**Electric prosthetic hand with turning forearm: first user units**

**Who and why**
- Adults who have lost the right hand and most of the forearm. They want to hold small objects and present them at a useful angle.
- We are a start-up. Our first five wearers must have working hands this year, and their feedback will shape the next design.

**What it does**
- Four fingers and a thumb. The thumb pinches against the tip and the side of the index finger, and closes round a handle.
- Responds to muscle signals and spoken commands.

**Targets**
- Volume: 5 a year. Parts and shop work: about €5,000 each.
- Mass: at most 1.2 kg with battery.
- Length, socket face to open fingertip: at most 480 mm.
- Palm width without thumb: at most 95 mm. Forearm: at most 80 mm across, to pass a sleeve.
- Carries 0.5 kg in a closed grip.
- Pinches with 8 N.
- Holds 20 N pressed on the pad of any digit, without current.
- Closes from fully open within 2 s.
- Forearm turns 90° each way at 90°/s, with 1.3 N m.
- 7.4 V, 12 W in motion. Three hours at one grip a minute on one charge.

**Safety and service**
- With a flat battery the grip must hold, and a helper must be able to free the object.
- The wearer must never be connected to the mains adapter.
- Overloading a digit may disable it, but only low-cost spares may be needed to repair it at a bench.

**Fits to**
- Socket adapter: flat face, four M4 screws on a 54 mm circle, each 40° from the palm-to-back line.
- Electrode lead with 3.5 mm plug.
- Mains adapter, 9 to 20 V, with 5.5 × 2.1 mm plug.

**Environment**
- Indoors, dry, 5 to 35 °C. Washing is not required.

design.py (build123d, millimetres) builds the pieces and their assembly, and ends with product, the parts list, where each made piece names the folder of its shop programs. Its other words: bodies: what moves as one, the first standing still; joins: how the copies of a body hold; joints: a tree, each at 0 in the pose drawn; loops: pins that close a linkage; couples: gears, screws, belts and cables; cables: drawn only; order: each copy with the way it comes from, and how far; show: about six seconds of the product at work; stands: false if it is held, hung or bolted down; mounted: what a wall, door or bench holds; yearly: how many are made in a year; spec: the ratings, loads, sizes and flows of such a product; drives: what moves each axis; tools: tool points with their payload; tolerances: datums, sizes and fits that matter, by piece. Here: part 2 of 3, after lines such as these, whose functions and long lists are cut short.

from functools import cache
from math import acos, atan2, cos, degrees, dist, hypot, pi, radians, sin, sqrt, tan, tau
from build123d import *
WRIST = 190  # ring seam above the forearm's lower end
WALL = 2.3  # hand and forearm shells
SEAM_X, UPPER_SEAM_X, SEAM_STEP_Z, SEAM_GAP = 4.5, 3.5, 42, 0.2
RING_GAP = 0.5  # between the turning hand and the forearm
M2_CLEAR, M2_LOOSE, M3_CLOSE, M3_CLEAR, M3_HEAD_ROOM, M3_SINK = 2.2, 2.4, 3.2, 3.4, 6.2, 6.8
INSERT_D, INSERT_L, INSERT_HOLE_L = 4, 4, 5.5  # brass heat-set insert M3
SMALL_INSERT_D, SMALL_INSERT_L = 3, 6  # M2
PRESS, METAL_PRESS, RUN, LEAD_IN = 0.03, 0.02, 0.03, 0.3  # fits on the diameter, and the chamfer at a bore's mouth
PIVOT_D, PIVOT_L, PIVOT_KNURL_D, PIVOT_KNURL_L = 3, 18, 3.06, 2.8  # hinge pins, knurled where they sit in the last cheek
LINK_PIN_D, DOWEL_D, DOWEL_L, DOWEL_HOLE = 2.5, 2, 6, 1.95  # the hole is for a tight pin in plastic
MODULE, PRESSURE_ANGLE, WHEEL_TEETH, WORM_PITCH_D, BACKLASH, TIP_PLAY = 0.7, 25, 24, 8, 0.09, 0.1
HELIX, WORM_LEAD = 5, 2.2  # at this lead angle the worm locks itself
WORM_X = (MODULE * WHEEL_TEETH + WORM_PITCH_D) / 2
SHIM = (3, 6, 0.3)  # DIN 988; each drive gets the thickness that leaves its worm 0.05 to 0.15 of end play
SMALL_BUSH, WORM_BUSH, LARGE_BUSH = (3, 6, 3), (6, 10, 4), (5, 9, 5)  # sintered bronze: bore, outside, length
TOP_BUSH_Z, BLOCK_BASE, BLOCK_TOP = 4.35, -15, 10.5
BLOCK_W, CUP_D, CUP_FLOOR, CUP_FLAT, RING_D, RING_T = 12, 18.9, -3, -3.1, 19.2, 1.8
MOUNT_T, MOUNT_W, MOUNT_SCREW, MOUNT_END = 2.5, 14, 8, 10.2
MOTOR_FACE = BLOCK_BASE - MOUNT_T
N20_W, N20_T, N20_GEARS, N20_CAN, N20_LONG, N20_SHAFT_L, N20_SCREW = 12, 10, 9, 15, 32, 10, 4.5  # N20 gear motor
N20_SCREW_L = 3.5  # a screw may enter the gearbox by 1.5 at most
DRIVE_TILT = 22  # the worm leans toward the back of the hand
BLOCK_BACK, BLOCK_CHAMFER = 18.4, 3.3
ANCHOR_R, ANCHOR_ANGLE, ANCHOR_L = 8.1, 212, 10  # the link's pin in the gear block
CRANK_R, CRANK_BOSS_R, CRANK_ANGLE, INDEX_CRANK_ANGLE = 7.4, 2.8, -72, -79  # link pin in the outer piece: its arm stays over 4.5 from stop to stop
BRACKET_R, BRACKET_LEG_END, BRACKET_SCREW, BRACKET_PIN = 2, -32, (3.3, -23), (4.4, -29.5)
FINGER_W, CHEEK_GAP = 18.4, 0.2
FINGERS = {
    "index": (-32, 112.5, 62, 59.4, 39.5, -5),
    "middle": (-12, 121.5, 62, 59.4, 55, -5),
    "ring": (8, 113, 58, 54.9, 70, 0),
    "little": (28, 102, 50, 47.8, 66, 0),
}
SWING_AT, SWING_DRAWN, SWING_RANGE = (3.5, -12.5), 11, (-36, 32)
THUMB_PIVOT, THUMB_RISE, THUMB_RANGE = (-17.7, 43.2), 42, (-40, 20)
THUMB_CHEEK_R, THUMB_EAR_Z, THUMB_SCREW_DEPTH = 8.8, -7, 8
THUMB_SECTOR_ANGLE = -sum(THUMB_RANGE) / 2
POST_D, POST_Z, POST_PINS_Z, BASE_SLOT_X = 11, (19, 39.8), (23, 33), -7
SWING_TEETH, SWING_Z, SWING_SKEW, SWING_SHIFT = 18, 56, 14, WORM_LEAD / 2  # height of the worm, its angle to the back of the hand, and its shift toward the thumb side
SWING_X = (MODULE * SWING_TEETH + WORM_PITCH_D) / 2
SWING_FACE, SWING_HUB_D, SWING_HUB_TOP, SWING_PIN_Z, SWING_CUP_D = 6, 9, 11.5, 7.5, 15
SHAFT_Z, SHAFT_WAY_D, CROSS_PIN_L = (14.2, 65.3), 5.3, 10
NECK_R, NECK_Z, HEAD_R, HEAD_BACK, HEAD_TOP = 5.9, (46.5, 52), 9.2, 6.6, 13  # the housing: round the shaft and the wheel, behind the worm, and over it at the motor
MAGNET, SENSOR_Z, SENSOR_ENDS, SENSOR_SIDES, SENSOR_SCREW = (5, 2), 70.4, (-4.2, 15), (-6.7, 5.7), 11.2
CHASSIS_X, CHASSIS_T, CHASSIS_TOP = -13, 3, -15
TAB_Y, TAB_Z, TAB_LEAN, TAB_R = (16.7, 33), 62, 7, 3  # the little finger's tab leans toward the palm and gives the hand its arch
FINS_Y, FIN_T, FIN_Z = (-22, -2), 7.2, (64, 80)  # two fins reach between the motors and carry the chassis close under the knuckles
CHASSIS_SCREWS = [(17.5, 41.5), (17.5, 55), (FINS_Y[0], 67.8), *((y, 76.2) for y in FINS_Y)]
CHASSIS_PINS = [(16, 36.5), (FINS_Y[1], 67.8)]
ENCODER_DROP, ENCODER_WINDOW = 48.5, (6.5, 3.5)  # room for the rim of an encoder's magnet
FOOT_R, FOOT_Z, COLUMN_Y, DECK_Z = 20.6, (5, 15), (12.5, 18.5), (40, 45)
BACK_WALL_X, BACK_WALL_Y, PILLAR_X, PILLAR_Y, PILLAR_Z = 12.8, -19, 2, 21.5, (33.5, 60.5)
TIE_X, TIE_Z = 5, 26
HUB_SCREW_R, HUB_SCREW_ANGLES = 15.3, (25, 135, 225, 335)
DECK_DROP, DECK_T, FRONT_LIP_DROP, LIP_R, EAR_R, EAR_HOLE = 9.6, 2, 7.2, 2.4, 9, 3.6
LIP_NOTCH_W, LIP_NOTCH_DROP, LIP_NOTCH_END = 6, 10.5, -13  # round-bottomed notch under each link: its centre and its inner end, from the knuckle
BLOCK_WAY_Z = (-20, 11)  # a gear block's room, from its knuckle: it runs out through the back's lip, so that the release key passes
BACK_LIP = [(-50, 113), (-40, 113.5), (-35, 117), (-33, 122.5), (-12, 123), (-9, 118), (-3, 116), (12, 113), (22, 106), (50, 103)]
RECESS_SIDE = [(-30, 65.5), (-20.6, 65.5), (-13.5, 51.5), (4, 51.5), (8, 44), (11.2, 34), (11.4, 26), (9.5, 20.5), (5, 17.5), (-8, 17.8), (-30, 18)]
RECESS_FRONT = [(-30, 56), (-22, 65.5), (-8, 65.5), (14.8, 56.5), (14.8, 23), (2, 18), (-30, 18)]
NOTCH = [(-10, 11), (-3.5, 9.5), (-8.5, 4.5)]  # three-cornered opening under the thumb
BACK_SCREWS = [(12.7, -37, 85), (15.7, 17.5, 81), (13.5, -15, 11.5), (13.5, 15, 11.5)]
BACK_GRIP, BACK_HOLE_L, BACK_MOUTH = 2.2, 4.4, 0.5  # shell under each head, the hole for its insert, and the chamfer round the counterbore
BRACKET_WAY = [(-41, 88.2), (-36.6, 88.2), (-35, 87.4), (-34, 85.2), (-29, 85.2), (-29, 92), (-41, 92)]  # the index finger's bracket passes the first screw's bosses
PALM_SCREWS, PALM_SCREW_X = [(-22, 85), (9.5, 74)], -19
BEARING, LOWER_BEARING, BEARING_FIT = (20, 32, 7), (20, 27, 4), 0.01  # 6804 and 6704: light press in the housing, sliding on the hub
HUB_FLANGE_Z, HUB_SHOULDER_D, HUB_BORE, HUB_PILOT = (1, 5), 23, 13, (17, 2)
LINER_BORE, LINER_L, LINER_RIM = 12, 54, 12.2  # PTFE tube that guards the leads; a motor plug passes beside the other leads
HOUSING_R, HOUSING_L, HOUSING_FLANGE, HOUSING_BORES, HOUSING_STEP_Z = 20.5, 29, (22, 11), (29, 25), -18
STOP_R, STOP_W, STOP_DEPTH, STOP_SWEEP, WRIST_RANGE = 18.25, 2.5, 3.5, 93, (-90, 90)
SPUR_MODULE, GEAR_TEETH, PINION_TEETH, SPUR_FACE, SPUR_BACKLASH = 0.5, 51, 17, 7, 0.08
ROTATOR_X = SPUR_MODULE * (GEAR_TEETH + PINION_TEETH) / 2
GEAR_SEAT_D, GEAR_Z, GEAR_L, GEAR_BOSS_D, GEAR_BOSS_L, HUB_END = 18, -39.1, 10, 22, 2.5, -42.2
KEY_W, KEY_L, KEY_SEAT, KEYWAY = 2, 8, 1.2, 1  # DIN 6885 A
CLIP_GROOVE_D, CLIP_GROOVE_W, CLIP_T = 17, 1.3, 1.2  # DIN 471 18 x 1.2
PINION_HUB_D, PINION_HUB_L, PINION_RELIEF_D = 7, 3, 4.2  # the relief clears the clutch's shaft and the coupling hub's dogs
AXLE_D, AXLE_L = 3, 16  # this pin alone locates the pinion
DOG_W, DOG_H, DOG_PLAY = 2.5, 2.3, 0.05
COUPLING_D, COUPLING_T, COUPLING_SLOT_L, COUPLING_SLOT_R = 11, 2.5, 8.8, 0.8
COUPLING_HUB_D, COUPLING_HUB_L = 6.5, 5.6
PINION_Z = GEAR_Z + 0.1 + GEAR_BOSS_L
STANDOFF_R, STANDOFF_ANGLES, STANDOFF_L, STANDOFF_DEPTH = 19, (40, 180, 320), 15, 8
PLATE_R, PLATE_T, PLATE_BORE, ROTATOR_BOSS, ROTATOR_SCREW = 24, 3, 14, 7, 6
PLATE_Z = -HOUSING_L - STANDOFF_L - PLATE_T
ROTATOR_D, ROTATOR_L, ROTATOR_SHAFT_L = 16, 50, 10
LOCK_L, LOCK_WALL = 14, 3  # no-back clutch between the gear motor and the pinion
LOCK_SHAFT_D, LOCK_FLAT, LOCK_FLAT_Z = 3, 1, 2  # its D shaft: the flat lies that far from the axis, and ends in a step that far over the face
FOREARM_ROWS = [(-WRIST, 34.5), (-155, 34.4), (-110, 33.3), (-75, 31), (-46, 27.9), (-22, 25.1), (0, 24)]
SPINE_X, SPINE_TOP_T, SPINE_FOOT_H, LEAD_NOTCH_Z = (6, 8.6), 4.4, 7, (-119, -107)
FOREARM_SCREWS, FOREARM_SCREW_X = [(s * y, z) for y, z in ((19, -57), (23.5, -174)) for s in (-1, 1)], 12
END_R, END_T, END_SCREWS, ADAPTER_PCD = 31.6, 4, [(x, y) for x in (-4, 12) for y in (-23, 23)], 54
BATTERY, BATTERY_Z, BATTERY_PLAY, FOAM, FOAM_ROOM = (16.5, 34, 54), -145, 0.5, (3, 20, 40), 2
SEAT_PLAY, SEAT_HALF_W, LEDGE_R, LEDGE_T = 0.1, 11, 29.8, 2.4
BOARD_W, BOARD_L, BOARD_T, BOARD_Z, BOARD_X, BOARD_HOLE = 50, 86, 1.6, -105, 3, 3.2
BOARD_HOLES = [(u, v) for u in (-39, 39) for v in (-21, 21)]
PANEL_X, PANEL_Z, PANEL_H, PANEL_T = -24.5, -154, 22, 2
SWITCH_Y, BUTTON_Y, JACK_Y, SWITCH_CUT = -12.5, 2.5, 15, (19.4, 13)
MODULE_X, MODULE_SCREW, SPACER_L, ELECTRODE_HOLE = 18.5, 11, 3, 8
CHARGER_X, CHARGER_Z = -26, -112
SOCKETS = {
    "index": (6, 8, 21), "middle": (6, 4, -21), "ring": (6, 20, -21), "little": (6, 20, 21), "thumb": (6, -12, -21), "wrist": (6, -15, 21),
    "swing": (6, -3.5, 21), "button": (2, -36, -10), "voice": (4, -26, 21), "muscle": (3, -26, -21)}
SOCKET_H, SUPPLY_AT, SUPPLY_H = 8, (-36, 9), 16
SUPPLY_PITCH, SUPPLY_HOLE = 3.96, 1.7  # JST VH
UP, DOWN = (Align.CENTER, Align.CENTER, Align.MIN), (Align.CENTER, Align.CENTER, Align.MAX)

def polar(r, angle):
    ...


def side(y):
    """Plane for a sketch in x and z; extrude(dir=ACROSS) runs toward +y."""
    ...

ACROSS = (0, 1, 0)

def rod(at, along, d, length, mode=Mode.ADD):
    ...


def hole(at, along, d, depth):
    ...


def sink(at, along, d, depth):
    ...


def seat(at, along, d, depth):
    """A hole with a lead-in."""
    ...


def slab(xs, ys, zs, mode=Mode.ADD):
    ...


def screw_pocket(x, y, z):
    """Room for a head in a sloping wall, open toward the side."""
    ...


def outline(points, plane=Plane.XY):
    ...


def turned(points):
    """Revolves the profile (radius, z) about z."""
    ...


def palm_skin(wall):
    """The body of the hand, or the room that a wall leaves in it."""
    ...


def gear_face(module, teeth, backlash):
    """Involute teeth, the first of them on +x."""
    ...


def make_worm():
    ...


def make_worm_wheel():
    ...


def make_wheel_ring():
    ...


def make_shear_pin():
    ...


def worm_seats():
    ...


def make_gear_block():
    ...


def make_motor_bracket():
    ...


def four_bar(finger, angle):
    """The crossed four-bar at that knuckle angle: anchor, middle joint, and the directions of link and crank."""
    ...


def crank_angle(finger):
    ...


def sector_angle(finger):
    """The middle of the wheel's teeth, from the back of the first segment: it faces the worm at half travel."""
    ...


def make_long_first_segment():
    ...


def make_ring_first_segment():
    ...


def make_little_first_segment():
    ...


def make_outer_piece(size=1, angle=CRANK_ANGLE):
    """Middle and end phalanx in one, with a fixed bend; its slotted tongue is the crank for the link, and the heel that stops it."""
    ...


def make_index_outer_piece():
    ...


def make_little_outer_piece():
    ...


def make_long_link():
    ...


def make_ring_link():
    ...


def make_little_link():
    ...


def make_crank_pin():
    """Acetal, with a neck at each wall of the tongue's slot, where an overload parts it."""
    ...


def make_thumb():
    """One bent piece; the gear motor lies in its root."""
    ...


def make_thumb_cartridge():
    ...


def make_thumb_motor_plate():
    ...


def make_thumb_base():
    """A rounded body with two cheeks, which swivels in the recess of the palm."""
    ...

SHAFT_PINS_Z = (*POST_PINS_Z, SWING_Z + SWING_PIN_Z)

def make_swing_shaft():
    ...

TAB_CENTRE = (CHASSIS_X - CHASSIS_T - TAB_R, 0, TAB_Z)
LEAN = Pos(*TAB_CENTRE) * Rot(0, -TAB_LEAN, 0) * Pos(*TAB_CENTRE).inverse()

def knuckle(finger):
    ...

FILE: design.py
def chassis_faces():
    """The flat part and the little finger's tab, in y and z."""
    index, middle, ring, little = (FINGERS[f][1] + CHASSIS_TOP for f in FINGERS)
    with BuildSketch() as plate:
        Polygon((13, 34), (19, 34), (27, 48), (TAB_Y[1], 59), (TAB_Y[1], TAB_Z), (TAB_Y[0], TAB_Z), (TAB_Y[0], TAB_Z - 2), (14.2, TAB_Z - 2), (15, ring), (-4, ring), (-4, middle),
                (-20, middle), (-20, index), (-38.6, index), (-38.6, 84), (-37.6, 78), (-34, 66), (-28.5, 66), (-27, 62), (-3, 62), (13, 51), align=None)
        fillet([v for v in plate.vertices() if v.Y != TAB_Z], 1.2)
        with Locations([(FINGERS[f][0], FINGERS[f][1] - ENCODER_DROP) for f in ("middle", "ring")]):
            SlotOverall(*ENCODER_WINDOW, mode=Mode.SUBTRACT)
    with BuildSketch() as tab:
        Polygon((TAB_Y[0], TAB_Z), (TAB_Y[1], TAB_Z), (TAB_Y[1], TAB_Z + 3), (34.8, TAB_Z + 9), (34.8, little - 2), (21, little - 2), (TAB_Y[0], TAB_Z + 12), align=None)
        fillet(tab.vertices().group_by(Axis.Y)[-1], 2)
    return plate.sketch, tab.sketch


def on_chassis(y, z):
    """A place on its back, looking into it."""
    return Location(Plane((CHASSIS_X, y, z), z_dir=(-1, 0, 0)))


def under_brackets(across, drop):
    return [(LEAN if f == "little" else Pos()) * on_chassis(y + s * across, z + drop) for f, (y, z, *_) in FINGERS.items() for s in (-1, 1)]


def chassis_pins():
    return under_brackets(*BRACKET_PIN) + [on_chassis(*at) for at in CHASSIS_PINS]


def chassis_holes():
    """Place and diameter of each hole."""
    return ([(on_chassis(*at), M3_CLEAR) for at in CHASSIS_SCREWS] + [(on_chassis(*at), 3) for at in PALM_SCREWS]
            + [(place, M2_LOOSE) for place in under_brackets(*BRACKET_SCREW)] + [(place, DOWEL_D - METAL_PRESS) for place in chassis_pins()])


def make_chassis():
    plane = Plane.YZ.offset(CHASSIS_X - CHASSIS_T)
    plate, tab = (plane * f for f in chassis_faces())
    tab = LEAN * tab
    with BuildPart() as chassis:
        extrude(plate, amount=CHASSIS_T, dir=(1, 0, 0))
        section = outline([(x, y) for x, y in ((CHASSIS_X - CHASSIS_T, TAB_Y[0]), (CHASSIS_X, TAB_Y[0]), (CHASSIS_X, TAB_Y[1]), (CHASSIS_X - CHASSIS_T, TAB_Y[1]))], Plane.XY.offset(TAB_Z))
        revolve(section, Axis(TAB_CENTRE, (0, -1, 0)), TAB_LEAN)
        extrude(tab, amount=CHASSIS_T, dir=(cos(radians(TAB_LEAN)), 0, sin(radians(TAB_LEAN))))
        for place, d in chassis_holes():
            with Locations(place):
                Cylinder(d / 2, CHASSIS_T, align=UP, mode=Mode.SUBTRACT)
    return chassis.part


SWING = Pos(*SWING_AT, SWING_Z) * Rot(0, 0, SWING_SKEW) * Rot(90, 0, 0)  # as a digit's drive: y along the wheel's axis, z along the worm
SWING_DRIVE = SWING * Pos(SWING_X - WORM_X, 0, SWING_SHIFT)
SWING_BUSH_Z = (POST_Z[0] - LARGE_BUSH[2], SWING_Z - SWING_FACE / 2 - 0.2 - LARGE_BUSH[2])
SWING_SENSOR = Pos(*SWING_AT, SENSOR_Z + BOARD_T) * Rot(180, 0, 0)
BACK_SEATS = [(x - BACK_GRIP, y, z) for x, y, z in BACK_SCREWS]


def frame_inserts():
    """Mouth, direction and depth of each M3 insert's hole in the wrist frame."""
    return ([((*polar(HUB_SCREW_R, a), FOOT_Z[0]), (0, 0, 1), INSERT_HOLE_L) for a in HUB_SCREW_ANGLES]
            + [((CHASSIS_X, y, z), (1, 0, 0), INSERT_HOLE_L + 0.5) for y, z in CHASSIS_SCREWS]
            + [(at, (-1, 0, 0), BACK_HOLE_L) for at in BACK_SEATS]
            + [((SWING_AT[0] + SENSOR_SCREW, SWING_AT[1], SENSOR_Z), (0, 0, -1), INSERT_HOLE_L + 1)])


def make_wrist_frame():
    """A channel that stands on the wrist hub, closed by a deck; it carries the chassis, the thumb's shaft and its drive, and the back shell."""
    (ax, ay, az), (bx, by, bz), *lower = BACK_SEATS
    room, floor, rim = palm_skin(WALL + 0.3), SWING_BUSH_Z[1] + LARGE_BUSH[2], SWING_Z + SWING_FACE / 2
    with BuildPart() as frame:
        slab((CHASSIS_X, 25), COLUMN_Y, (FOOT_Z[1] - 1, DECK_Z[1]))
        slab((BACK_WALL_X, 25), (BACK_WALL_Y, COLUMN_Y[1]), (FOOT_Z[1] - 1, DECK_Z[1]))
        slab((SWING_AT[0], 25), (SWING_AT[1], COLUMN_Y[1]), DECK_Z)
        slab((CHASSIS_X, PILLAR_X), (COLUMN_Y[0], PILLAR_Y), PILLAR_Z)
        rod((*SWING_AT, DECK_Z[0]), (0, 0, 1), 2 * NECK_R, SWING_Z - DECK_Z[0])  # slim where the thumb's hood sweeps past
        with Locations((*SWING_AT, NECK_Z[0])):
            Cone(NECK_R, HEAD_R, NECK_Z[1] - NECK_Z[0], align=UP)
        rod((*SWING_AT, NECK_Z[1]), (0, 0, 1), 2 * HEAD_R, rim - NECK_Z[1])
        with Locations(SWING):
            slab((2, SWING_X + HEAD_BACK), (DECK_Z[0] - SWING_Z, HEAD_BACK), (BLOCK_BASE + SWING_SHIFT, BLOCK_TOP + SWING_SHIFT))
            slab((2, SWING_X + HEAD_BACK), (0, HEAD_TOP), (BLOCK_BASE + SWING_SHIFT, -SWING_CUP_D / 2))
        fin = [(CHASSIS_X, FIN_Z[0]), (-5, FIN_Z[0]), (0, rim), (25, rim), (25, SENSOR_Z), (-5, FIN_Z[1]), (CHASSIS_X, FIN_Z[1])]  # the leads pass under its front
        for y in FINS_Y:
            extrude(outline(fin, side(y)), amount=FIN_T / 2, both=True)
        slab((SWING_AT[0] + SWING_CUP_D / 2 + 0.1, 25), FINS_Y, (rim, SENSOR_Z))  # joins the fins, and carries the angle sensor
        arm = [(-16, DECK_Z[0]), (-20, DECK_Z[0]), (ay - 2.5, az - 9), (ay - 2.5, az), (ay + 3.5, az), (-16, SWING_Z + HEAD_BACK)]  # two ribs reach up to the back shell's screws
        extrude(outline(arm, Plane.YZ.offset(ax - 4.5)), amount=10.5, dir=(1, 0, 0))
        arm = [(-4, SWING_Z + HEAD_BACK), (2, SWING_Z + HEAD_BACK), (by + 2.5, bz - 2.5), (by - 2, bz + 3), (-4, SWING_Z + HEAD_TOP + 3)]
        extrude(outline(arm, Plane.YZ.offset(bx - 8)), amount=9, dir=(1, 0, 0))
        for at in ((ax, ay, az), (bx, by, bz), *lower):
            rod(at, (-1, 0, 0), 7, BACK_HOLE_L + 1)
        add(room, mode=Mode.INTERSECT)
        extrude(outline(BRACKET_WAY, Plane.YZ), amount=ax, dir=(1, 0, 0), mode=Mode.SUBTRACT)
        rod((0, 0, FOOT_Z[0]), (0, 0, 1), 2 * FOOT_R, FOOT_Z[1] - FOOT_Z[0])
        sink((0, 0, FOOT_Z[1]), (0, 0, -1), LINER_RIM + 5, 3)
        rod((*SWING_AT, FOOT_Z[1] - 3), (0, 0, 1), LARGE_BUSH[1] + 4, POST_Z[0] - FOOT_Z[1] + 2.6)
        hole((0, 0, FOOT_Z[0]), (0, 0, 1), LINER_RIM, FOOT_Z[1] - FOOT_Z[0])
        seat((0, 0, FOOT_Z[0]), (0, 0, 1), HUB_PILOT[0] + 0.2, HUB_PILOT[1] + 0.4)
        hole((*SWING_AT, FOOT_Z[0]), (0, 0, 1), SHAFT_WAY_D, POST_Z[0] - FOOT_Z[0])  # the shaft goes in from below
        seat((*SWING_AT, POST_Z[0] - 0.4), (0, 0, -1), LARGE_BUSH[1] - PRESS, LARGE_BUSH[2] - 0.4)
        with Locations((*SWING_AT, SWING_BUSH_Z[0])):  # the seat ends in the drill's point
            Cone(SHAFT_WAY_D / 2, LARGE_BUSH[1] / 2 - 0.1, 1, align=DOWN, mode=Mode.SUBTRACT)
        seat((*SWING_AT, floor), (0, 0, -1), LARGE_BUSH[1] - PRESS, floor - DECK_Z[0])
        hole((*SWING_AT, floor), (0, 0, 1), SWING_CUP_D, 40)
        with Locations(SWING_DRIVE):
            worm_seats()
            slab((WORM_X - 6, WORM_X), (floor - SWING_Z, LARGE_BUSH[1] / 2), (THUMB_EAR_Z - 0.2, TOP_BUSH_Z), Mode.SUBTRACT)  # window between wheel and worm
            hole((WORM_X, 0, BLOCK_BASE), (0, 0, -1), 2 * MOUNT_END + 0.8, 30)  # the motor and its plate turn in this as the worm is wound in
            for s in (-1, 1):
                hole((WORM_X, s * MOUNT_SCREW, BLOCK_BASE), (0, 0, 1), SMALL_INSERT_D, SMALL_INSERT_L + 0.5)
        for z in SHAFT_PINS_Z:  # for the punch that drives the cross pins
            hole((*SWING_AT, z), (*polar(1, SWING_DRAWN), 0), 3.5, 25)
        slab((TIE_X, TIE_X + 1.6), COLUMN_Y, (TIE_Z - 0.5, TIE_Z + 3), Mode.SUBTRACT)
        for y, z in CHASSIS_PINS:
            seat((CHASSIS_X, y, z), (1, 0, 0), DOWEL_D + METAL_PRESS, DOWEL_L - CHASSIS_T + 1.5)
        for at, along, depth in frame_inserts():
            hole(at, along, INSERT_D, depth)
        for at in BACK_SEATS:  # room for the back shell's bosses
            hole(at, (1, 0, 0), 8.8 if at[2] > FOOT_Z[1] else 7.8, 15)
    return frame.part


def stairs(drop, inset=0):
    """A line across the hand, that far under each knuckle."""
    rows = [(knuckle(f).position.Y, knuckle(f).position.Z - drop) for f in FINGERS]
    points = [(-60, rows[0][1])]
    for (y0, z0), (y1, z1) in zip(rows, rows[1:]):
        y = (y0 + y1) / 2 + (inset if z1 > z0 else -inset)
        points += [(y, z0), (y, z1)]
    return points + [(60, rows[-1][1])]


@cache
def hand_shell():
    """Both shells in one, before the seam parts them."""
    deck = Solid.extrude(outline(stairs(DECK_DROP) + stairs(DECK_DROP + DECK_T, 1.6)[::-1], Plane.YZ.offset(-40)), (80, 0, 0))
    room, skin = palm_skin(WALL) - deck, palm_skin(0)
    with BuildPart() as shell:
        add(skin)
        add(room, mode=Mode.SUBTRACT)
        slab((-40, 40), (-40, 40), (-1, RING_GAP / 2), Mode.SUBTRACT)
        for f in FINGERS:  # openings for the gear blocks
            x, y, z = knuckle(f).position
            slab((x - 7.5, x + BLOCK_BACK - BLOCK_CHAMFER), (y - BLOCK_W / 2 - 0.4, y + BLOCK_W / 2 + 0.4), (z - 13, z), Mode.SUBTRACT)
            back, half = BLOCK_BACK + 0.3, BLOCK_W / 2 + 0.3
            nose = [(0, half), (back - BLOCK_CHAMFER, half), (back, half - BLOCK_CHAMFER)]
            floor = Plane(knuckle(f)).offset(BLOCK_WAY_Z[0])
            extrude(outline(nose + [(u, -v) for u, v in nose[::-1]], floor), amount=BLOCK_WAY_Z[1] - BLOCK_WAY_Z[0], dir=floor.z_dir, mode=Mode.SUBTRACT)
        with Locations(SWING_DRIVE):  # room for the swing motor's end
            hole((WORM_X, 0, MOTOR_FACE), (0, 0, -1), N20_W + 0.8, N20_GEARS + N20_CAN + 0.4)
            hole((WORM_X, 0, MOTOR_FACE), (0, 0, -1), N20_T - 0.6, N20_GEARS + N20_CAN + 2.4)
        for points, plane, way, depth in ((RECESS_SIDE, side(-50), ACROSS, 32), (RECESS_FRONT, Plane.YZ.offset(-40), (1, 0, 0), 32)):
            with BuildSketch(plane) as recess:
                Polygon(*points, align=None)
                fillet([v for v in recess.vertices() if v.X > -29 and (v.X, v.Y) != RECESS_SIDE[3]], 6)
            extrude(amount=depth, dir=way, mode=Mode.SUBTRACT)
        extrude(outline(NOTCH, side(-30)), amount=12, dir=ACROSS, mode=Mode.SUBTRACT)
    return shell.part


def seam(way):
    """All that lies beyond the stepped seam, toward the back (1) or the palm (-1)."""
    gap = -way * SEAM_GAP / 2
    points = [(SEAM_X + gap, -5), (SEAM_X + gap, SEAM_STEP_Z + gap), (UPPER_SEAM_X + gap, SEAM_STEP_Z + gap), (UPPER_SEAM_X + gap, 140), (way * 50, 140), (way * 50, -5)]
    return Solid.extrude(outline(points, side(-60)), (0, 120, 0))


def make_palm_shell():
    whole, wall = hand_shell(), palm_skin(WALL / 2)
    with BuildPart() as bosses:
        for y, z in PALM_SCREWS:
            rod((CHASSIS_X - CHASSIS_T, y, z), (-1, 0, 0), 6.4, 3)
            rod((PALM_SCREW_X + 1.8, y, z), (-1, 0, 0), 9, 12)
        add(wall, mode=Mode.INTERSECT)
    with BuildPart() as above:  # the fingers' room, less an ear over each outer knuckle pin
        with BuildSketch(Plane.YZ.offset(-40)) as lip:
            Polygon(*stairs(FRONT_LIP_DROP), (60, 140), (-60, 140), align=None)
            fillet([step[1] for step in (g.sort_by(Axis.Y) for g in lip.vertices().group_by(Axis.X)[1:-1])], LIP_R)
        extrude(amount=50, dir=(1, 0, 0))
        for f, way in (("index", -1), ("little", 1)):
            x, y, z = knuckle(f).position
            with BuildSketch(side(y + way * (FINGER_W / 2 + 0.4))):
                with Locations((x, z)):
                    Circle(EAR_R)
                Polygon((x - EAR_R, z), (x - EAR_R - 6, z - 8), (10, z - 8), (10, z), align=None)
            extrude(amount=10, dir=(0, way, 0), mode=Mode.SUBTRACT)
    with BuildPart() as shell:
        add(whole)
        add(seam(1), mode=Mode.SUBTRACT)
        add(above.part, mode=Mode.SUBTRACT)
        add(bosses.part)
        for y, z in PALM_SCREWS:
            hole((PALM_SCREW_X, y, z), (-1, 0, 0), M3_HEAD_ROOM, 10)
            hole((PALM_SCREW_X, y, z), (1, 0, 0), M3_CLEAR, 5)
        for f, way in (("index", -1), ("little", 1)):
            hole(knuckle(f).position, (0, way, 0), EAR_HOLE, 20)
        for x, y, z in (knuckle(f).position for f in FINGERS):
            with BuildSketch(Plane.YZ.offset(x + LIP_NOTCH_END)):
                with Locations((y, z)):
                    SlotCenterToCenter(2 * LIP_NOTCH_DROP, LIP_NOTCH_W, rotation=90)
            extrude(amount=-15, mode=Mode.SUBTRACT)
        y, z = FINGERS["index"][:2]
        hole((CHASSIS_X - CHASSIS_T, y - BRACKET_SCREW[0], z + BRACKET_SCREW[1]), (-1, 0, 0), 4.6, 2.4)  # room for a screw's head
    return shell.part


def make_back_shell():
    whole, wall = hand_shell(), palm_skin(WALL / 2)
    with BuildPart() as bosses:
        for x, y, z in BACK_SCREWS:
            rod((x - BACK_GRIP, y, z), (1, 0, 0), 8.2 if z > FOOT_Z[1] else 7.2, 15)
        extrude(outline(BRACKET_WAY, Plane.YZ), amount=BACK_SCREWS[0][0] - 0.6, dir=(1, 0, 0), mode=Mode.SUBTRACT)
        add(wall, mode=Mode.INTERSECT)
    with BuildPart() as shell:
        add(whole)
        add(seam(-1), mode=Mode.SUBTRACT)
        with BuildSketch(Plane.YZ) as lip:
            Polygon(*BACK_LIP, (50, 140), (-50, 140), align=None)
            fillet([v for v in lip.vertices() if abs(v.X) < 49], 2)
        extrude(amount=40, dir=(1, 0, 0), mode=Mode.SUBTRACT)
        add(bosses.part)
        for x, y, z in BACK_SCREWS:
            hole((x, y, z), (1, 0, 0), M3_HEAD_ROOM, 15)
            chamfer(shell.edges(Select.LAST).filter_by(GeomType.BSPLINE), BACK_MOUTH)
            hole((x, y, z), (-1, 0, 0), M3_CLEAR, 5)
    return shell.part


# ---------------------------------------------------------------- wrist rotator

KEY_Z = GEAR_Z + GEAR_L / 2
CLIP_Z = GEAR_Z - CLIP_T

def make_wrist_hub():
    low, high = HUB_FLANGE_Z
    r, fit, bore, pilot, c = (BEARING[0] - BEARING_FIT) / 2, (GEAR_SEAT_D - RUN) / 2, HUB_BORE / 2, HUB_PILOT[0] / 2, 0.5
    top, groove = high + HUB_PILOT[1], CLIP_GROOVE_D / 2
    with BuildPart() as hub:
        turned([(bore + c, HUB_END), (fit - c, HUB_END), (fit, HUB_END + c), (fit, GEAR_Z - CLIP_GROOVE_W + 0.1), (groove, GEAR_Z - CLIP_GROOVE_W + 0.1), (groove, GEAR_Z + 0.1),
                (fit, GEAR_Z + 0.1), (fit, -HOUSING_L + 0.3), (r - c, -HOUSING_L + 0.3), (r, -HOUSING_L + 0.3 + c), (r, 0), (HUB_SHOULDER_D / 2, 0), (HUB_SHOULDER_D / 2, low),
                (FOOT_R, low), (FOOT_R, high), (pilot, high), (pilot, top - c), (pilot - c, top), (bore + c, top), (bore, top - c), (bore, HUB_END + c)])
        with BuildSketch(Plane.YZ.offset(fit - KEY_SEAT)):
            with Locations((0, KEY_Z)):
                SlotOverall(KEY_L, KEY_W, rotation=90)
        extrude(amount=3, mode=Mode.SUBTRACT)
        for a in HUB_SCREW_ANGLES:
            hole((*polar(HUB_SCREW_R, a), low), (0, 0, 1), M3_CLEAR, high - low)
            sink((*polar(HUB_SCREW_R, a), low), (0, 0, 1), M3_SINK, 2)
        hole((-STOP_R, 0, low), (0, 0, 1), DOWEL_D - METAL_PRESS, high - low)
    return hub.part


def make_bearing_housing():
    (upper, high), (lower, low) = (((d - BEARING_FIT) / 2, width) for _, d, width in (BEARING, LOWER_BEARING))
    (wide, narrow), (flange, flange_l), c = (d / 2 for d in HOUSING_BORES), HOUSING_FLANGE, LEAD_IN
    with BuildPart() as housing:
        turned([(upper + c, 0), (HOUSING_R, 0), (HOUSING_R, flange_l - HOUSING_L + flange - HOUSING_R), (flange, flange_l - HOUSING_L), (flange, -HOUSING_L), (lower + c, -HOUSING_L),
                (lower, c - HOUSING_L), (lower, low - HOUSING_L), (narrow, low - HOUSING_L), (narrow, HOUSING_STEP_Z), (wide, HOUSING_STEP_Z), (wide, -high), (upper, -high), (upper, -c)])
        hole((ROTATOR_X, 0, -HOUSING_L), (0, 0, 1), AXLE_D - METAL_PRESS, PINION_Z + AXLE_L + HOUSING_L + 1)
        with BuildSketch():  # the stop pin runs in this groove
            SlotArc(CenterArc((0, 0), STOP_R, 180 - STOP_SWEEP, 2 * STOP_SWEEP, mode=Mode.PRIVATE), STOP_W)
        extrude(amount=-STOP_DEPTH, mode=Mode.SUBTRACT)
        for a in STANDOFF_ANGLES:
            hole((*polar(STANDOFF_R, a), -HOUSING_L), (0, 0, 1), 3, STANDOFF_DEPTH)
    return housing.part


def make_wrist_gear():
    teeth = Pos(0, 0, GEAR_BOSS_L) * gear_face(SPUR_MODULE, GEAR_TEETH, SPUR_BACKLASH)
    with BuildPart() as gear:
        extrude(teeth, amount=SPUR_FACE, dir=(0, 0, 1))
        Cylinder(GEAR_BOSS_D / 2, GEAR_L, align=UP)
        seat((0, 0, GEAR_L), (0, 0, -1), GEAR_SEAT_D, GEAR_L)
        slab((0, GEAR_SEAT_D / 2 + KEYWAY), (-KEY_W / 2, KEY_W / 2), (0, GEAR_L), Mode.SUBTRACT)
    return gear.part


def dogs(plane):
    """Two flats with a lead-in leave two dogs on a hub's end. They run across the plane, whose origin lies on that end and whose y points out of it."""
    half, beyond = DOG_W / 2, COUPLING_D / 2
    flat = [(half - LEAD_IN, 0), (half, -LEAD_IN), (half, -DOG_H), (beyond, -DOG_H), (beyond, 0)]
    for s in (-1, 1):
        extrude(outline([(s * u, v) for u, v in flat], plane), amount=beyond, both=True, mode=Mode.SUBTRACT)


def make_wrist_pinion():
    teeth = gear_face(SPUR_MODULE, PINION_TEETH, SPUR_BACKLASH)
    with BuildPart() as pinion:
        extrude(teeth, amount=SPUR_FACE, dir=(0, 0, 1))
        Cylinder(PINION_HUB_D / 2, PINION_HUB_L, align=DOWN)
        dogs(Plane((0, 0, -PINION_HUB_L), x_dir=(-1, 0, 0), z_dir=(0, -1, 0)))
        hole((0, 0, 0), (0, 0, -1), PINION_RELIEF_D, PINION_HUB_L)
        seat((0, 0, SPUR_FACE), (0, 0, -1), AXLE_D + RUN, SPUR_FACE)
    return pinion.part


def make_coupling_hub():
    """Its lead-in rests on the step of the clutch's shaft; the flat runs on up one of its dogs."""
    length = COUPLING_HUB_L + DOG_H
    with BuildPart() as hub:
        Cylinder(COUPLING_HUB_D / 2, length, align=UP)
        dogs(Plane((0, 0, length), x_dir=(0, 1, 0), z_dir=(1, 0, 0)))
        with BuildSketch():  # for the 3 mm D shaft, 2.5 over the flat
            Circle((LOCK_SHAFT_D + RUN) / 2)
            split(bisect_by=Plane.YZ.offset(LOCK_FLAT + RUN / 2), keep=Keep.BOTTOM)
        extrude(amount=length, mode=Mode.SUBTRACT)
        sink((0, 0, 0), (0, 0, 1), LOCK_SHAFT_D + RUN + 2 * LEAD_IN, LOCK_SHAFT_D / 2)
    return hub.part


def coupling_cross():
    with BuildSketch() as cross:
        for angle in (0, 90):
            RectangleRounded(COUPLING_SLOT_L, DOG_W + DOG_PLAY, COUPLING_SLOT_R, rotation=angle)
    return cross.sketch


def make_coupling_ring():
    cross = coupling_cross()
    with BuildPart() as ring:
        Cylinder(COUPLING_D / 2, COUPLING_T, align=UP)
        extrude(cross, amount=COUPLING_T, mode=Mode.SUBTRACT)
    return ring.part


def rotator_plate_holes():
    return ([((0, 0), PLATE_BORE), ((ROTATOR_X, 0), ROTATOR_BOSS)] + [((ROTATOR_X, s * ROTATOR_SCREW), M2_CLEAR) for s in (-1, 1)]
            + [(polar(STANDOFF_R, a), M3_CLOSE) for a in STANDOFF_ANGLES])


def make_rotator_plate():
    with BuildPart() as plate:
        Cylinder(PLATE_R, PLATE_T, align=UP)
        for at, d in rotator_plate_holes():
            hole((*at, 0), (0, 0, 1), d, PLATE_T)
    return plate.part


# ---------------------------------------------------------------- forearm

BOARD = Location(Plane((BOARD_X, 0, BOARD_Z), x_dir=(0, 0, 1), z_dir=(-1, 0, 0)))
END_TOP = END_T - WRIST
CHARGER_SCREWS = [CHARGER_Z + s * MODULE_SCREW for s in (-1, 1)]


def spine_inserts():
    return ([(tuple((BOARD * Pos(u, v, 0)).position), (1, 0, 0)) for u, v in BOARD_HOLES]
            + [((x, y, END_TOP), (0, 0, 1)) for x, y in END_SCREWS])


def make_forearm_frame():
    """Joins the rotator to the end plate; the board stands on one side and the battery lies on the other."""
    thick, wide, long = BATTERY
    front, back = SPINE_X
    with BuildPart() as frame:
        edge = [(22, PLATE_Z - 1), (23, -52), (25, -66), (28.5, -120), (28.5, END_TOP)]
        extrude(outline([(-y, z) for y, z in edge] + edge[::-1], Plane.YZ.offset(front)), amount=back - front, dir=(1, 0, 0))
        with BuildSketch(Plane.YZ.offset(front)):
            with Locations((0, -82), (0, BATTERY_Z)):
                RectangleRounded(22, 36, 8)
        extrude(amount=back - front, mode=Mode.SUBTRACT)
        rod((0, 0, PLATE_Z), (0, 0, -1), 2 * PLATE_R, SPINE_TOP_T)
        for drop, d, depth in ((0, PLATE_BORE, 0.6), (0, LINER_RIM, 2), (1.8, PLATE_BORE + 2, 12.2)):  # way for the leads; its rim keeps the liner in
            hole((0, 0, PLATE_Z - drop), (0, 0, -1), d, depth)
        hole((ROTATOR_X, 0, PLATE_Z), (0, 0, -1), ROTATOR_D + 0.6, LOCK_L + ROTATOR_L + 2)
        slab((0, PLATE_R), (-5.5, 5.5), (PLATE_Z - SPINE_TOP_T, PLATE_Z), Mode.SUBTRACT)
        for a in STANDOFF_ANGLES:
            hole((*polar(STANDOFF_R, a), PLATE_Z), (0, 0, -1), M3_CLEAR, SPINE_TOP_T)
        for s in (-1, 1):
            slab((back, back + 10), (s * (wide / 2 + BATTERY_PLAY), s * (wide / 2 + 2.3)), (BATTERY_Z - long / 2 + 4, BATTERY_Z + long / 2))
            slab((back, back + 10), (-6, 6), (BATTERY_Z + s * (long / 2 + BATTERY_PLAY), BATTERY_Z + s * (long / 2 + 2.5)))
            slab(SPINE_X, (s * 21, s * 30), LEAD_NOTCH_Z, Mode.SUBTRACT)
            slab((-8, 16), (s * 19, s * 26.6), (END_TOP, END_TOP + SPINE_FOOT_H))
        for at, along in spine_inserts()[:4]:
            rod(at, along, 7.4, back - BOARD_X)
        for at, along in spine_inserts():
            hole(at, along, INSERT_D, SPINE_FOOT_H if along[2] else back - BOARD_X)
        for y, z in FOREARM_SCREWS:
            hole((front, y, z), (1, 0, 0), M3_CLEAR, back - front)
        hole((front, 0, END_TOP), (1, 0, 0), 16, back - front)  # way for the voice module's lead
    return frame.part


@cache
def forearm_skin(wall):
    with BuildPart() as skin:
        with BuildSketch(Plane.XZ):
            with BuildLine():
                flank = Spline(*[(r - wall, z) for z, r in FOREARM_ROWS])
                Polyline(flank @ 1, (0, 0), (0, -WRIST), flank @ 0)
            make_face()
        revolve(axis=Axis.Z)
    return skin.part.rotate(Axis.Z, 79.5)


def forearm_half(way, fittings):
    """One side of the forearm's wall, with the fittings that stand inside it."""
    skin, room, wall = forearm_skin(0), forearm_skin(WALL), forearm_skin(WALL / 2)
    with BuildPart() as seats:  # the shells carry the hand's weight: they hold the rotator at two heights and stand on the end plate
        for r, top, land in ((HOUSING_R + SEAT_PLAY, -2, 4), (PLATE_R + SEAT_PLAY, PLATE_Z + PLATE_T, 1.8)):
            turned([(r, top), (r + 5, top), (r + 5, top - land - 5), (r, top - land)])
        turned([(LEDGE_R, END_TOP), (40, END_TOP), (40, END_TOP + LEDGE_T), (LEDGE_R, END_TOP + LEDGE_T)])
        slab((-50, 50), (-SEAT_HALF_W, SEAT_HALF_W), (-WRIST, 0), Mode.INTERSECT)
    with BuildPart() as half:
        add(skin)
        add(room, mode=Mode.SUBTRACT)
        add(seats.part & wall)
        slab((SEAM_X + way * SEAM_GAP / 2, -way * 50), (-50, 50), (-WRIST, 0), Mode.SUBTRACT)
        slab((-50, 50), (-50, 50), (-RING_GAP / 2, 0), Mode.SUBTRACT)
        add(fittings & wall)
    return half.part


def make_forearm_back_shell():
    with BuildPart() as fittings:
        for y, z in FOREARM_SCREWS:
            rod((SPINE_X[1], y, z), (1, 0, 0), 8.8, 30)
            slab((SPINE_X[1], 40), (y, 2 * y), (z - 4.4, z + 4.4))
        for s in (-1, 1):  # ribs that press the foam pad on the battery, and leave it room to swell
            slab((SPINE_X[1] + BATTERY[0] + FOAM_ROOM, 40), (-20, 20), (BATTERY_Z + s * 15, BATTERY_Z + s * 17))
    half = forearm_half(1, fittings.part)
    with BuildPart() as shell:
        add(half)
        for y, z in FOREARM_SCREWS:
            screw_pocket(FOREARM_SCREW_X, y, z)
            hole((SPINE_X[1], y, z), (1, 0, 0), M3_CLEAR, 30)
        for y in (-4, 0, 4):  # sound holes for the voice module
            hole((28, y, END_TOP + 7), (1, 0, 0), 2.2, 10)
    return shell.part


def make_forearm_palm_shell():
    low, high = PANEL_Z - PANEL_H / 2, PANEL_Z + PANEL_H / 2
    with BuildPart() as fittings:
        for y, z in FOREARM_SCREWS:
            rod((SPINE_X[0], y, z), (-1, 0, 0), 8, 40)
            slab((-40, SEAM_X - 1), (y, 2 * y), (z - 4, z + 4))
        slab((-40, PANEL_X + PANEL_T), (-40, 40), (low - 2, high + 2))
        for z in CHARGER_SCREWS:
            rod((CHARGER_X, 0, z), (-1, 0, 0), 8, 10)
    half = forearm_half(-1, fittings.part)
    with BuildPart() as shell:
        add(half)
        slab((-40, PANEL_X), (-40, 40), (low, high), Mode.SUBTRACT)
        with Locations((PANEL_X, SWITCH_Y, PANEL_Z)):
            Box(2 * PANEL_T, *SWITCH_CUT[::-1], mode=Mode.SUBTRACT)
        for y, d in ((BUTTON_Y, 7.2), (JACK_Y, 8.2)):
            hole((PANEL_X, y, PANEL_Z), (1, 0, 0), d, PANEL_T)
        for y, z in FOREARM_SCREWS:
            hole((SPINE_X[0], y, z), (-1, 0, 0), INSERT_D, 7.5)
        for z in CHARGER_SCREWS:
            hole((CHARGER_X, 0, z), (-1, 0, 0), INSERT_D, INSERT_L + 1)
    return shell.part


MODULE_SCREWS = [(x * MODULE_X, y * MODULE_SCREW) for x in (1, -1) for y in (-1, 1)]
ADAPTER_SCREWS = [polar(ADAPTER_PCD / 2, a) for a in (40, 140, 220, 320)]


def make_end_plate():
    with BuildPart() as plate:
        Cylinder(END_R, END_T, align=UP)
        for at in END_SCREWS:
            hole((*at, 0), (0, 0, 1), M3_CLEAR, END_T)
            sink((*at, 0), (0, 0, 1), M3_SINK, 2)
        for at in MODULE_SCREWS:
            hole((*at, 0), (0, 0, 1), 3, END_T)
        for at in ADAPTER_SCREWS:  # M4, for the adapter of the wearer's socket
            hole((*at, 0), (0, 0, 1), 4, END_T)
        hole((-MODULE_X, 0, 0), (0, 0, 1), ELECTRODE_HOLE, END_T)
    return plate.part


def make_control_board():
    with BuildPart() as board:
        with BuildSketch():
            RectangleRounded(BOARD_L, BOARD_W, 2)
            with Locations(*BOARD_HOLES):
                Circle(BOARD_HOLE / 2, mode=Mode.SUBTRACT)
            with Locations(SUPPLY_AT), GridLocations(0, SUPPLY_PITCH, 1, 2):
                Circle(SUPPLY_HOLE / 2, mode=Mode.SUBTRACT)
        extrude(amount=BOARD_T)
    return board.part


# ---------------------------------------------------------------- bought parts

def make_screw(kind, d, length):
    """Origin under the head (on top, if countersunk); the shank points down."""
    r, c = d / 2, 0.1 * d
    head = {"cap": [(r, 0), (0.95 * d, 0), (0.95 * d, 0.9 * d), (0.87 * d, d)],
            "pan": [(r, 0), (2.8, 0), (2.8, 1), (2.4, 1.85), (1.6, 2.4)],
            "sunk": [(r, -0.62 * d), (1.12 * d, 0)],
            "sunk cross": [(r, -0.7), (1.5, 0)],
            "set": [(r, 0)]}[kind]
    top = head[-1][1]
    with BuildPart() as screw:
        turned([(0, -length), (r - c, -length), (r, c - length), *head, (0, top)])
        with BuildSketch(Plane.XY.offset(top)):
            if kind in ("pan", "sunk cross"):
                Rectangle(d, 0.22 * d)
                Rectangle(0.22 * d, d)
            else:
                RegularPolygon({"cap": 0.75, "set": 0.3 * d - 0.15}.get(kind, 1), 6, major_radius=False)
        extrude(amount=-0.42 * d, mode=Mode.SUBTRACT)
    return screw.part


def make_pin(d, length):
    with BuildPart() as pin:
        Cylinder(d / 2, length, align=UP)
        chamfer(pin.edges().filter_by(GeomType.CIRCLE), 0.1 * d)
    return pin.part


def make_pivot_pin():
    r, knurl, start, c = PIVOT_D / 2, PIVOT_KNURL_D / 2, PIVOT_L - PIVOT_KNURL_L, 0.3
    with BuildPart() as pin:  # the knurl is drawn as a plain band
        turned([(0, 0), (r - c, 0), (r, c), (r, start), (knurl, start + c), (knurl, PIVOT_L - c), (r - c, PIVOT_L), (0, PIVOT_L)])
    return pin.part


def make_sleeve(bore, outside, length, align=UP):
    with BuildPart() as sleeve:
        Cylinder(outside / 2, length, align=align)
        Cylinder(bore / 2, length, align=align, mode=Mode.SUBTRACT)
    return sleeve.part


def make_bush(bore, outside, length):
    r, c = outside / 2, 0.2
    with BuildPart() as bush:
        turned([(bore / 2 + 0.01, 0), (r - c, 0), (r, c), (r, length - c), (r - c, length), (bore / 2 + 0.01, length)])
    return bush.part


def make_n20_motor(encoder=True):
    end = -N20_GEARS - N20_CAN
    with BuildPart() as motor:
        Box(N20_W, N20_T, 1.5, align=DOWN)
        with Locations((0, 0, 1 - N20_GEARS)):
            Box(N20_W, N20_T, 1, align=DOWN)
        for s in (-1, 1):
            rod((s * 4.9, -s * 3.9, -0.5), (0, 0, -1), 2, N20_GEARS - 1)
        rod((-1.8, -1.8, 0.8 - N20_GEARS), (0, 0, 1), 5.8, 3.2)
        rod((0, 0, 0), (0, 0, 1), 4, 0.8)
        hole((0, 0, -2), (0, 0, 1), 3.06, 4)
        for s in (-1, 1):
            hole((s * N20_SCREW, 0, 0), (0, 0, -1), 1.6, 2)
        with BuildSketch(Plane.XY.offset(-N20_GEARS)):
            Circle(N20_W / 2)
            Rectangle(N20_W + 1, N20_T, mode=Mode.INTERSECT)
        extrude(amount=-N20_CAN)
        rod((0, 0, end), (0, 0, -1), 5, 1)
        for s in (-1, 1):
            slab((s * 3.8, s * 4.2), (-0.9, 0.9), (end - 2, end))
        if encoder:
            rod((0, 0, end), (0, 0, -1), 1, 6)
            slab((-N20_W / 2, N20_W / 2), (-N20_T / 2, N20_T / 2), (end - 3, end - 2))  # its board
            rod((0, 0, -N20_LONG), (0, 0, 1), 7.6, 3)  # its magnet
    return motor.part


def make_d_shaft(low, high, flat_from, gear=False):
    with BuildPart() as shaft:
        rod((0, 0, low), (0, 0, 1), 3, high - low)
        slab((-2, 2), (1, 2), (flat_from, high), Mode.SUBTRACT)
        if gear:
            rod((0, 0, low), (0, 0, 1), 7.6, 2.8)
    return shaft.part


def make_rotator_motor():
    with BuildPart() as motor:
        r = ROTATOR_D / 2
        turned([(1.53, 1.5), (ROTATOR_BOSS / 2 - 0.02, 1.5), (ROTATOR_BOSS / 2 - 0.02, 0), (r, 0), (r, -21), (r - 0.4, -21.4), (r - 0.4, 7 - ROTATOR_L), (r, 7 - ROTATOR_L), (r, -ROTATOR_L),
                (0, -ROTATOR_L), (0, -4.1), (1.53, -4.1)])
        for s in (-1, 1):
            hole((0, s * ROTATOR_SCREW, 0), (0, 0, -1), 2, 4)
    return motor.part


def make_wrist_lock():
    """Its faces repeat the gear motor's: a pilot toward the plate, and a seat for the motor's boss."""
    r, boss = ROTATOR_D / 2, ROTATOR_BOSS / 2
    with BuildPart() as lock:
        turned([(1.53, 1.5), (boss - 0.02, 1.5), (boss - 0.02, 0), (r, 0), (r, -LOCK_L), (boss, -LOCK_L), (boss, -LOCK_WALL), (1.53, -LOCK_WALL)])
        for s in (-1, 1):
            hole((0, s * ROTATOR_SCREW, 0), (0, 0, -1), M2_CLEAR, LOCK_L)
    return lock.part


def make_wrist_lock_shaft():
    """Input socket, rollers and output shaft are drawn in one"""
    output, socket = make_d_shaft(-LOCK_WALL - 0.1, ROTATOR_SHAFT_L, LOCK_FLAT_Z), make_d_shaft(-LOCK_L, ROTATOR_SHAFT_L + 0.3 - LOCK_L, -LOCK_L)
    with BuildPart() as shaft:
        rod((0, 0, -LOCK_WALL - 0.1), (0, 0, -1), ROTATOR_BOSS - 2 * RUN, LOCK_L - LOCK_WALL - 2.2)
        add(output)
        add(socket, mode=Mode.SUBTRACT)
    return shaft.part


def make_magnet():
    with BuildPart() as magnet:
        Cylinder((MAGNET[0] - 0.05) / 2, MAGNET[1], align=DOWN)
    return magnet.part


def make_circlip():
    inner, lug, width, across = CLIP_GROOVE_D / 2, 3.9, 2.4, 3.8
    with BuildPart() as clip:
        with BuildSketch() as flat:
            with Locations((0, 0.2 * width)):
                Circle(inner + 0.8 * width)
            with Locations((-across, -0.6 * inner), (across, -0.6 * inner)):
                Rectangle(4, inner + lug, align=(Align.CENTER, Align.MAX))
            Circle(inner + lug, mode=Mode.INTERSECT)
            Circle(inner, mode=Mode.SUBTRACT)
            Rectangle(3.6, inner + 2 * lug, align=(Align.CENTER, Align.MAX), mode=Mode.SUBTRACT)
            fillet(flat.vertices(), 0.15 * width)
            with Locations([(s * across, -sqrt((inner + lug - 2) ** 2 - across**2)) for s in (-1, 1)]):
                Circle(1, mode=Mode.SUBTRACT)
        extrude(amount=CLIP_T)
    return clip.part


def make_key():
    with BuildPart() as key:
        with BuildSketch():
            SlotOverall(KEY_L, KEY_W)
        extrude(amount=KEY_W)
    return key.part


def make_standoff():
    flats, stud, undercut = 5.5, 6, 0.75
    with BuildPart() as standoff:
        Cylinder(0.59 * flats, STANDOFF_L, align=UP)
        chamfer(standoff.edges().filter_by(GeomType.CIRCLE), 0.08 * flats)
        with BuildSketch():
            RegularPolygon(flats / 2, 6, major_radius=False, rotation=30)
        extrude(amount=STANDOFF_L, mode=Mode.INTERSECT)
        hole((0, 0, STANDOFF_L), (0, 0, -1), 3, stud)
        Cylinder(1.175, undercut, align=DOWN)
        rod((0, 0, -undercut), (0, 0, -1), 3, stud - undercut)
        chamfer(standoff.edges().group_by(Axis.Z)[0], 0.3)
    return standoff.part


def make_battery():
    with BuildPart() as battery:
        Box(*BATTERY)
        fillet(battery.edges().filter_by(Axis.Z), 2)
        slab((-5.1, 5.1), (-BATTERY[1] / 2, -7), (BATTERY[2] / 2, BATTERY[2] / 2 + 5.2))  # its keyed socket and the plug, as one block
    return battery.part


def make_foam_pad():
    with BuildPart() as pad:
        Box(*FOAM, align=(Align.MIN, Align.CENTER, Align.CENTER))
    return pad.part


def make_cable_tie():
    """Drawn through the wrist frame's column, and round the leads that run down it."""
    front, back, (near, far) = CHASSIS_X, TIE_X, COLUMN_Y
    with BuildPart() as tie:
        with BuildSketch(Plane.XY.offset(TIE_Z)):
            loop = [(front, far), (front, near), (-6.5, near - 4), (-3, near - 5), (3.5, near - 4.6), (back, near - 2), (back, far)]
            offset(Polygon(*loop, align=None), amount=1)
            Polygon(*loop, align=None, mode=Mode.SUBTRACT)
        extrude(amount=2.5)
        slab((-3, 2), (far, far + 3.6), (TIE_Z - 1.1, TIE_Z + 3.6))
    return tie.part


def make_socket(ways):
    with BuildPart() as socket:
        Box(2 * ways + 1.9, 4.5, 6, align=UP)
        Box(2 * ways + 1.8, 3.2, SOCKET_H, align=UP)  # the plug, drawn in one with its socket
    return socket.part


def make_motor_socket():
    with BuildPart() as socket:
        Box(8, 5, SOCKET_H, align=UP)  # two rows of three; the plug is drawn in one with its socket
    return socket.part


def make_supply_socket():
    with BuildPart() as socket:
        Box(7.9, 8.5, 3.2, align=UP)
        Box(7.8, 7.5, SUPPLY_H, align=UP)  # the plug, drawn in one with its socket
    return socket.part


def make_module(electrodes=False, microphone=False):
    with BuildPart() as module:
        Box(17, 28, 1.6, align=UP)
        Box(9, 12, 3, align=UP)
        if electrodes:
            rod((0, 0, 0), (0, 0, -1), 6, SPACER_L + 3)  # 3.5 mm jack
            hole((0, 0, -SPACER_L - 3), (0, 0, 1), 3.6, 7)
        if microphone:
            rod((5.5, 0, 4.3), (1, 0, 0), 6, 2.7)
        for s in (-1, 1):
            hole((0, s * MODULE_SCREW, 0), (0, 0, 1), 3.2, 1.6)
    return module.part


def make_rocker_switch():
    with BuildPart() as switch:
        Box(21, 15, 2, align=UP)
        fillet(switch.edges().filter_by(Axis.Z), 1)
        Box(18.9, 12.7, 12.5, align=DOWN)
        for s in (-1, 1):
            extrude(outline([(s * 9.4, -PANEL_T), (s * 10.15, -PANEL_T), (s * 9.4, -8)], side(-2.8)), amount=5.6, dir=ACROSS)  # sprung wing
        with Locations((0, 0, -12.5)), GridLocations(7, 7, 3, 2):
            Box(0.8, 3.6, 7.5, align=DOWN)
        with Locations(Pos(0, 0, 1.8) * Rot(0, 10, 0)):
            Box(16.6, 11, 3.4)
    return switch.part


def make_push_button():
    with BuildPart() as button:
        turned([(0, -14), (4.75, -14), (4.75, -PANEL_T), (3.5, -PANEL_T), (3.5, 3), (2, 3), (2, 8), (0, 8)])
        for s in (-1, 1):
            slab((s * 1.5, s * 3), (-0.3, 0.3), (-19, -14))
    return button.part


def make_power_jack():
    with BuildPart() as jack:
        turned([(0, -13), (3.25, -13), (3.25, -8), (4, -8), (4, 0), (5, 0), (5, 2), (2.85, 2), (2.85, -7), (1, -7), (1, 1), (0, 1)])
    return jack.part


def make_panel_nut(d, flats):
    with BuildPart() as nut:
        with BuildSketch():
            RegularPolygon(flats / 2, 6, major_radius=False)
            Circle(d / 2, mode=Mode.SUBTRACT)
        extrude(amount=1.8)
    return nut.part


# ---------------------------------------------------------------- places

HAND = Pos(0, 0, WRIST)
ALONG_Y = Rot(-90, 0, 0)  # turns a piece's z toward +y


def facing(at, way):
    return HAND * Location(Plane(at, z_dir=way))


def flexed(angle):
    return Rot(0, -angle, 0)


def linkage(finger):
    """Places of the first segment, the outer piece and the link at the drawn knuckle angle."""
    angle = FINGERS[finger][4] - TAB_LEAN * (finger == "little")
    anchor, joint, aim, crank = four_bar(finger, angle)
    root = HAND * knuckle(finger)
    return (root * flexed(angle), root * Pos(joint[0], 0, joint[1]) * flexed(crank - crank_angle(finger)), root * Pos(anchor[0], 0, anchor[1]) * flexed(aim) * ALONG_Y)


FIRSTS, OUTERS, LINKS = zip(*map(linkage, FINGERS))
BASE = HAND * Pos(*SWING_AT, 0) * Rot(0, 0, SWING_DRAWN)
THUMB = BASE * Pos(THUMB_PIVOT[0], 0, THUMB_PIVOT[1]) * flexed(90 - THUMB_RISE)
DRIVES = [HAND * knuckle(f) * Rot(0, DRIVE_TILT, 0) for f in FINGERS] + [THUMB * Rot(0, 180, 0), HAND * SWING_DRIVE]
CRANKS = [outer * flexed(crank_angle(f)) * Pos(CRANK_R, 0, 0) for outer, f in zip(OUTERS, FINGERS)]
# Where the middle of each wheel's teeth points, from its worm
SECTORS = [v[4] - TAB_LEAN * (f == "little") + sector_angle(f) + DRIVE_TILT for f, v in FINGERS.items()] + [THUMB_SECTOR_ANGLE]
WHEELS = [drive * flexed(a) * ALONG_Y for drive, a in zip(DRIVES, SECTORS)]
WORM_TURNS = [WHEEL_TEETH * a for a in SECTORS] + [SWING_TEETH * (SWING_SKEW - SWING_DRAWN) - 360 * SWING_SHIFT / WORM_LEAD]
WORMS = [drive * Pos(WORM_X, 0, 0) * Rot(0, 0, -a) for drive, a in zip(DRIVES, WORM_TURNS)]
MOTORS = [drive * Pos(WORM_X, 0, MOTOR_FACE) * Rot(0, 0, 90 * (k < 4)) for k, drive in enumerate(DRIVES)]
PINION = HAND * Pos(ROTATOR_X, 0, PINION_Z)
LOCK = HAND * Pos(ROTATOR_X, 0, PLATE_Z)
COUPLING = LOCK * Pos(0, 0, LOCK_FLAT_Z - LEAD_IN)
ROTATOR = LOCK * Pos(0, 0, -LOCK_L)
CHARGER = HAND * Location(Plane((CHARGER_X, 0, CHARGER_Z), x_dir=(0, 1, 0), z_dir=(1, 0, 0)))
MODULES = [HAND * Pos(s * MODULE_X, 0, END_TOP + SPACER_L) for s in (1, -1)]


def socket_place(name):
    _, u, v = SOCKETS[name]
    return HAND * BOARD * Pos(u, v, BOARD_T) * Rot(0, 0, 0 if abs(v) > 20 else 90)


def on_panel(y):
    return HAND * Location(Plane((PANEL_X, y, PANEL_Z), x_dir=(0, 0, 1), z_dir=(-1, 0, 0)))


def inserted(at, along, *_):
    return facing(at, [-v for v in along])


if __name__ == "__main__":
    long_first, outer, block, bracket = make_long_first_segment(), make_outer_piece(), make_gear_block(), make_motor_bracket()
    worm, wheel, ring = make_worm(), make_worm_wheel(), make_wheel_ring()
    motor, motor_shaft = make_n20_motor(), make_d_shaft(-4.5, N20_SHAFT_L, 1, gear=True)
    small_bush, worm_bush, large_bush = (make_bush(*sizes) for sizes in (SMALL_BUSH, WORM_BUSH, LARGE_BUSH))
    pivot, anchor_pin, crank_pin = make_pivot_pin(), make_pin(LINK_PIN_D, ANCHOR_L), make_crank_pin()
    dowel, shear_pin, lock_screw = make_pin(DOWEL_D, DOWEL_L), make_shear_pin(), make_screw("cap", 2, 20)
    motor_screw, mount_screw, thumb_screw = make_screw("sunk cross", 1.6, N20_SCREW_L), make_screw("cap", 2, 8), make_screw("cap", 2, 16)
    set_screw, bracket_screw, sunk_screw = make_screw("set", 2, 2.5), make_screw("cap", 2, 6), make_screw("sunk", 3, 8)
    short_screw, screw, long_screw = (make_screw("pan", 3, length) for length in (6, 8, 12))
    insert, standoff, spacer = make_sleeve(3, INSERT_D, INSERT_L, DOWN), make_standoff(), make_sleeve(3.2, 6, SPACER_L)
    small_insert, shim, cross_pin = make_sleeve(2, SMALL_INSERT_D, SMALL_INSERT_L, DOWN), make_sleeve(*SHIM), make_pin(DOWEL_D, CROSS_PIN_L)
    motor_plate, motor_socket, long_link = make_thumb_motor_plate(), make_motor_socket(), make_long_link()
    anchor = polar(ANCHOR_R, ANCHOR_ANGLE)
    assembly = Compound(children=[
        HAND * make_forearm_frame(),  # Forearm frame-1
        HAND * make_forearm_palm_shell(),  # Forearm palm shell-1
        HAND * make_forearm_back_shell(),  # Forearm back shell-1
        Pos(0, 0, 0) * make_end_plate(),  # End plate-1
        HAND * BOARD * make_control_board(),  # Control board-1
        HAND * make_bearing_housing(),  # Bearing housing-1
        HAND * Pos(0, 0, PLATE_Z) * make_rotator_plate(),  # Rotator plate-1
        HAND * make_wrist_hub(),  # Wrist hub-1
        HAND * Pos(0, 0, HUB_FLANGE_Z[1] + HUB_PILOT[1]) * make_sleeve(LINER_BORE, HUB_BORE + PRESS, LINER_L, DOWN),  # Cable liner-1
        HAND * Pos(0, 0, GEAR_Z + 0.1) * make_wrist_gear(),  # Wrist gear-1
        PINION * make_wrist_pinion(),  # Wrist pinion-1
        COUPLING * Pos(0, 0, COUPLING_HUB_L) * make_coupling_ring(),  # Coupling ring-1
        COUPLING * make_coupling_hub(),  # Coupling hub-1
        HAND * make_wrist_frame(),  # Wrist frame-1
        HAND * make_chassis(),  # Chassis-1
        HAND * make_palm_shell(),  # Palm shell-1
        HAND * make_back_shell(),  # Back shell-1
        *[drive * block for drive in DRIVES[:4]],  # Gear block
        *[drive * bracket for drive in DRIVES[:4]],  # Motor bracket
        *[place * worm for place in WORMS],  # Worm
        *[place * wheel for place in WHEELS],  # Worm wheel
        *[drive * Pos(0, BLOCK_W / 2 - RING_T, 0) * ALONG_Y * ring for drive in DRIVES[:5]],  # Wheel ring

        *[place * long_first for place in FIRSTS[:2]],  # Long finger segment
        FIRSTS[2] * make_ring_first_segment(),  # Ring finger segment-1
        FIRSTS[3] * make_little_first_segment(),  # Little finger segment-1
        OUTERS[0] * make_index_outer_piece(),  # Index tip-1
        *[place * outer for place in OUTERS[1:3]],  # Finger tip
        OUTERS[3] * make_little_outer_piece(),  # Little finger tip-1
        *[place * long_link for place in LINKS[:2]],  # Long link
        LINKS[2] * make_ring_link(),  # Ring link-1
        LINKS[3] * make_little_link(),  # Little link-1
        THUMB * make_thumb(),  # Thumb-1
        DRIVES[4] * make_thumb_cartridge(),  # Thumb cartridge-1
        *[drive * motor_plate for drive in DRIVES[4:]],  # Thumb motor plate
        BASE * make_thumb_base(),  # Thumb base-1
        BASE * make_swing_shaft(),  # Swing shaft-1
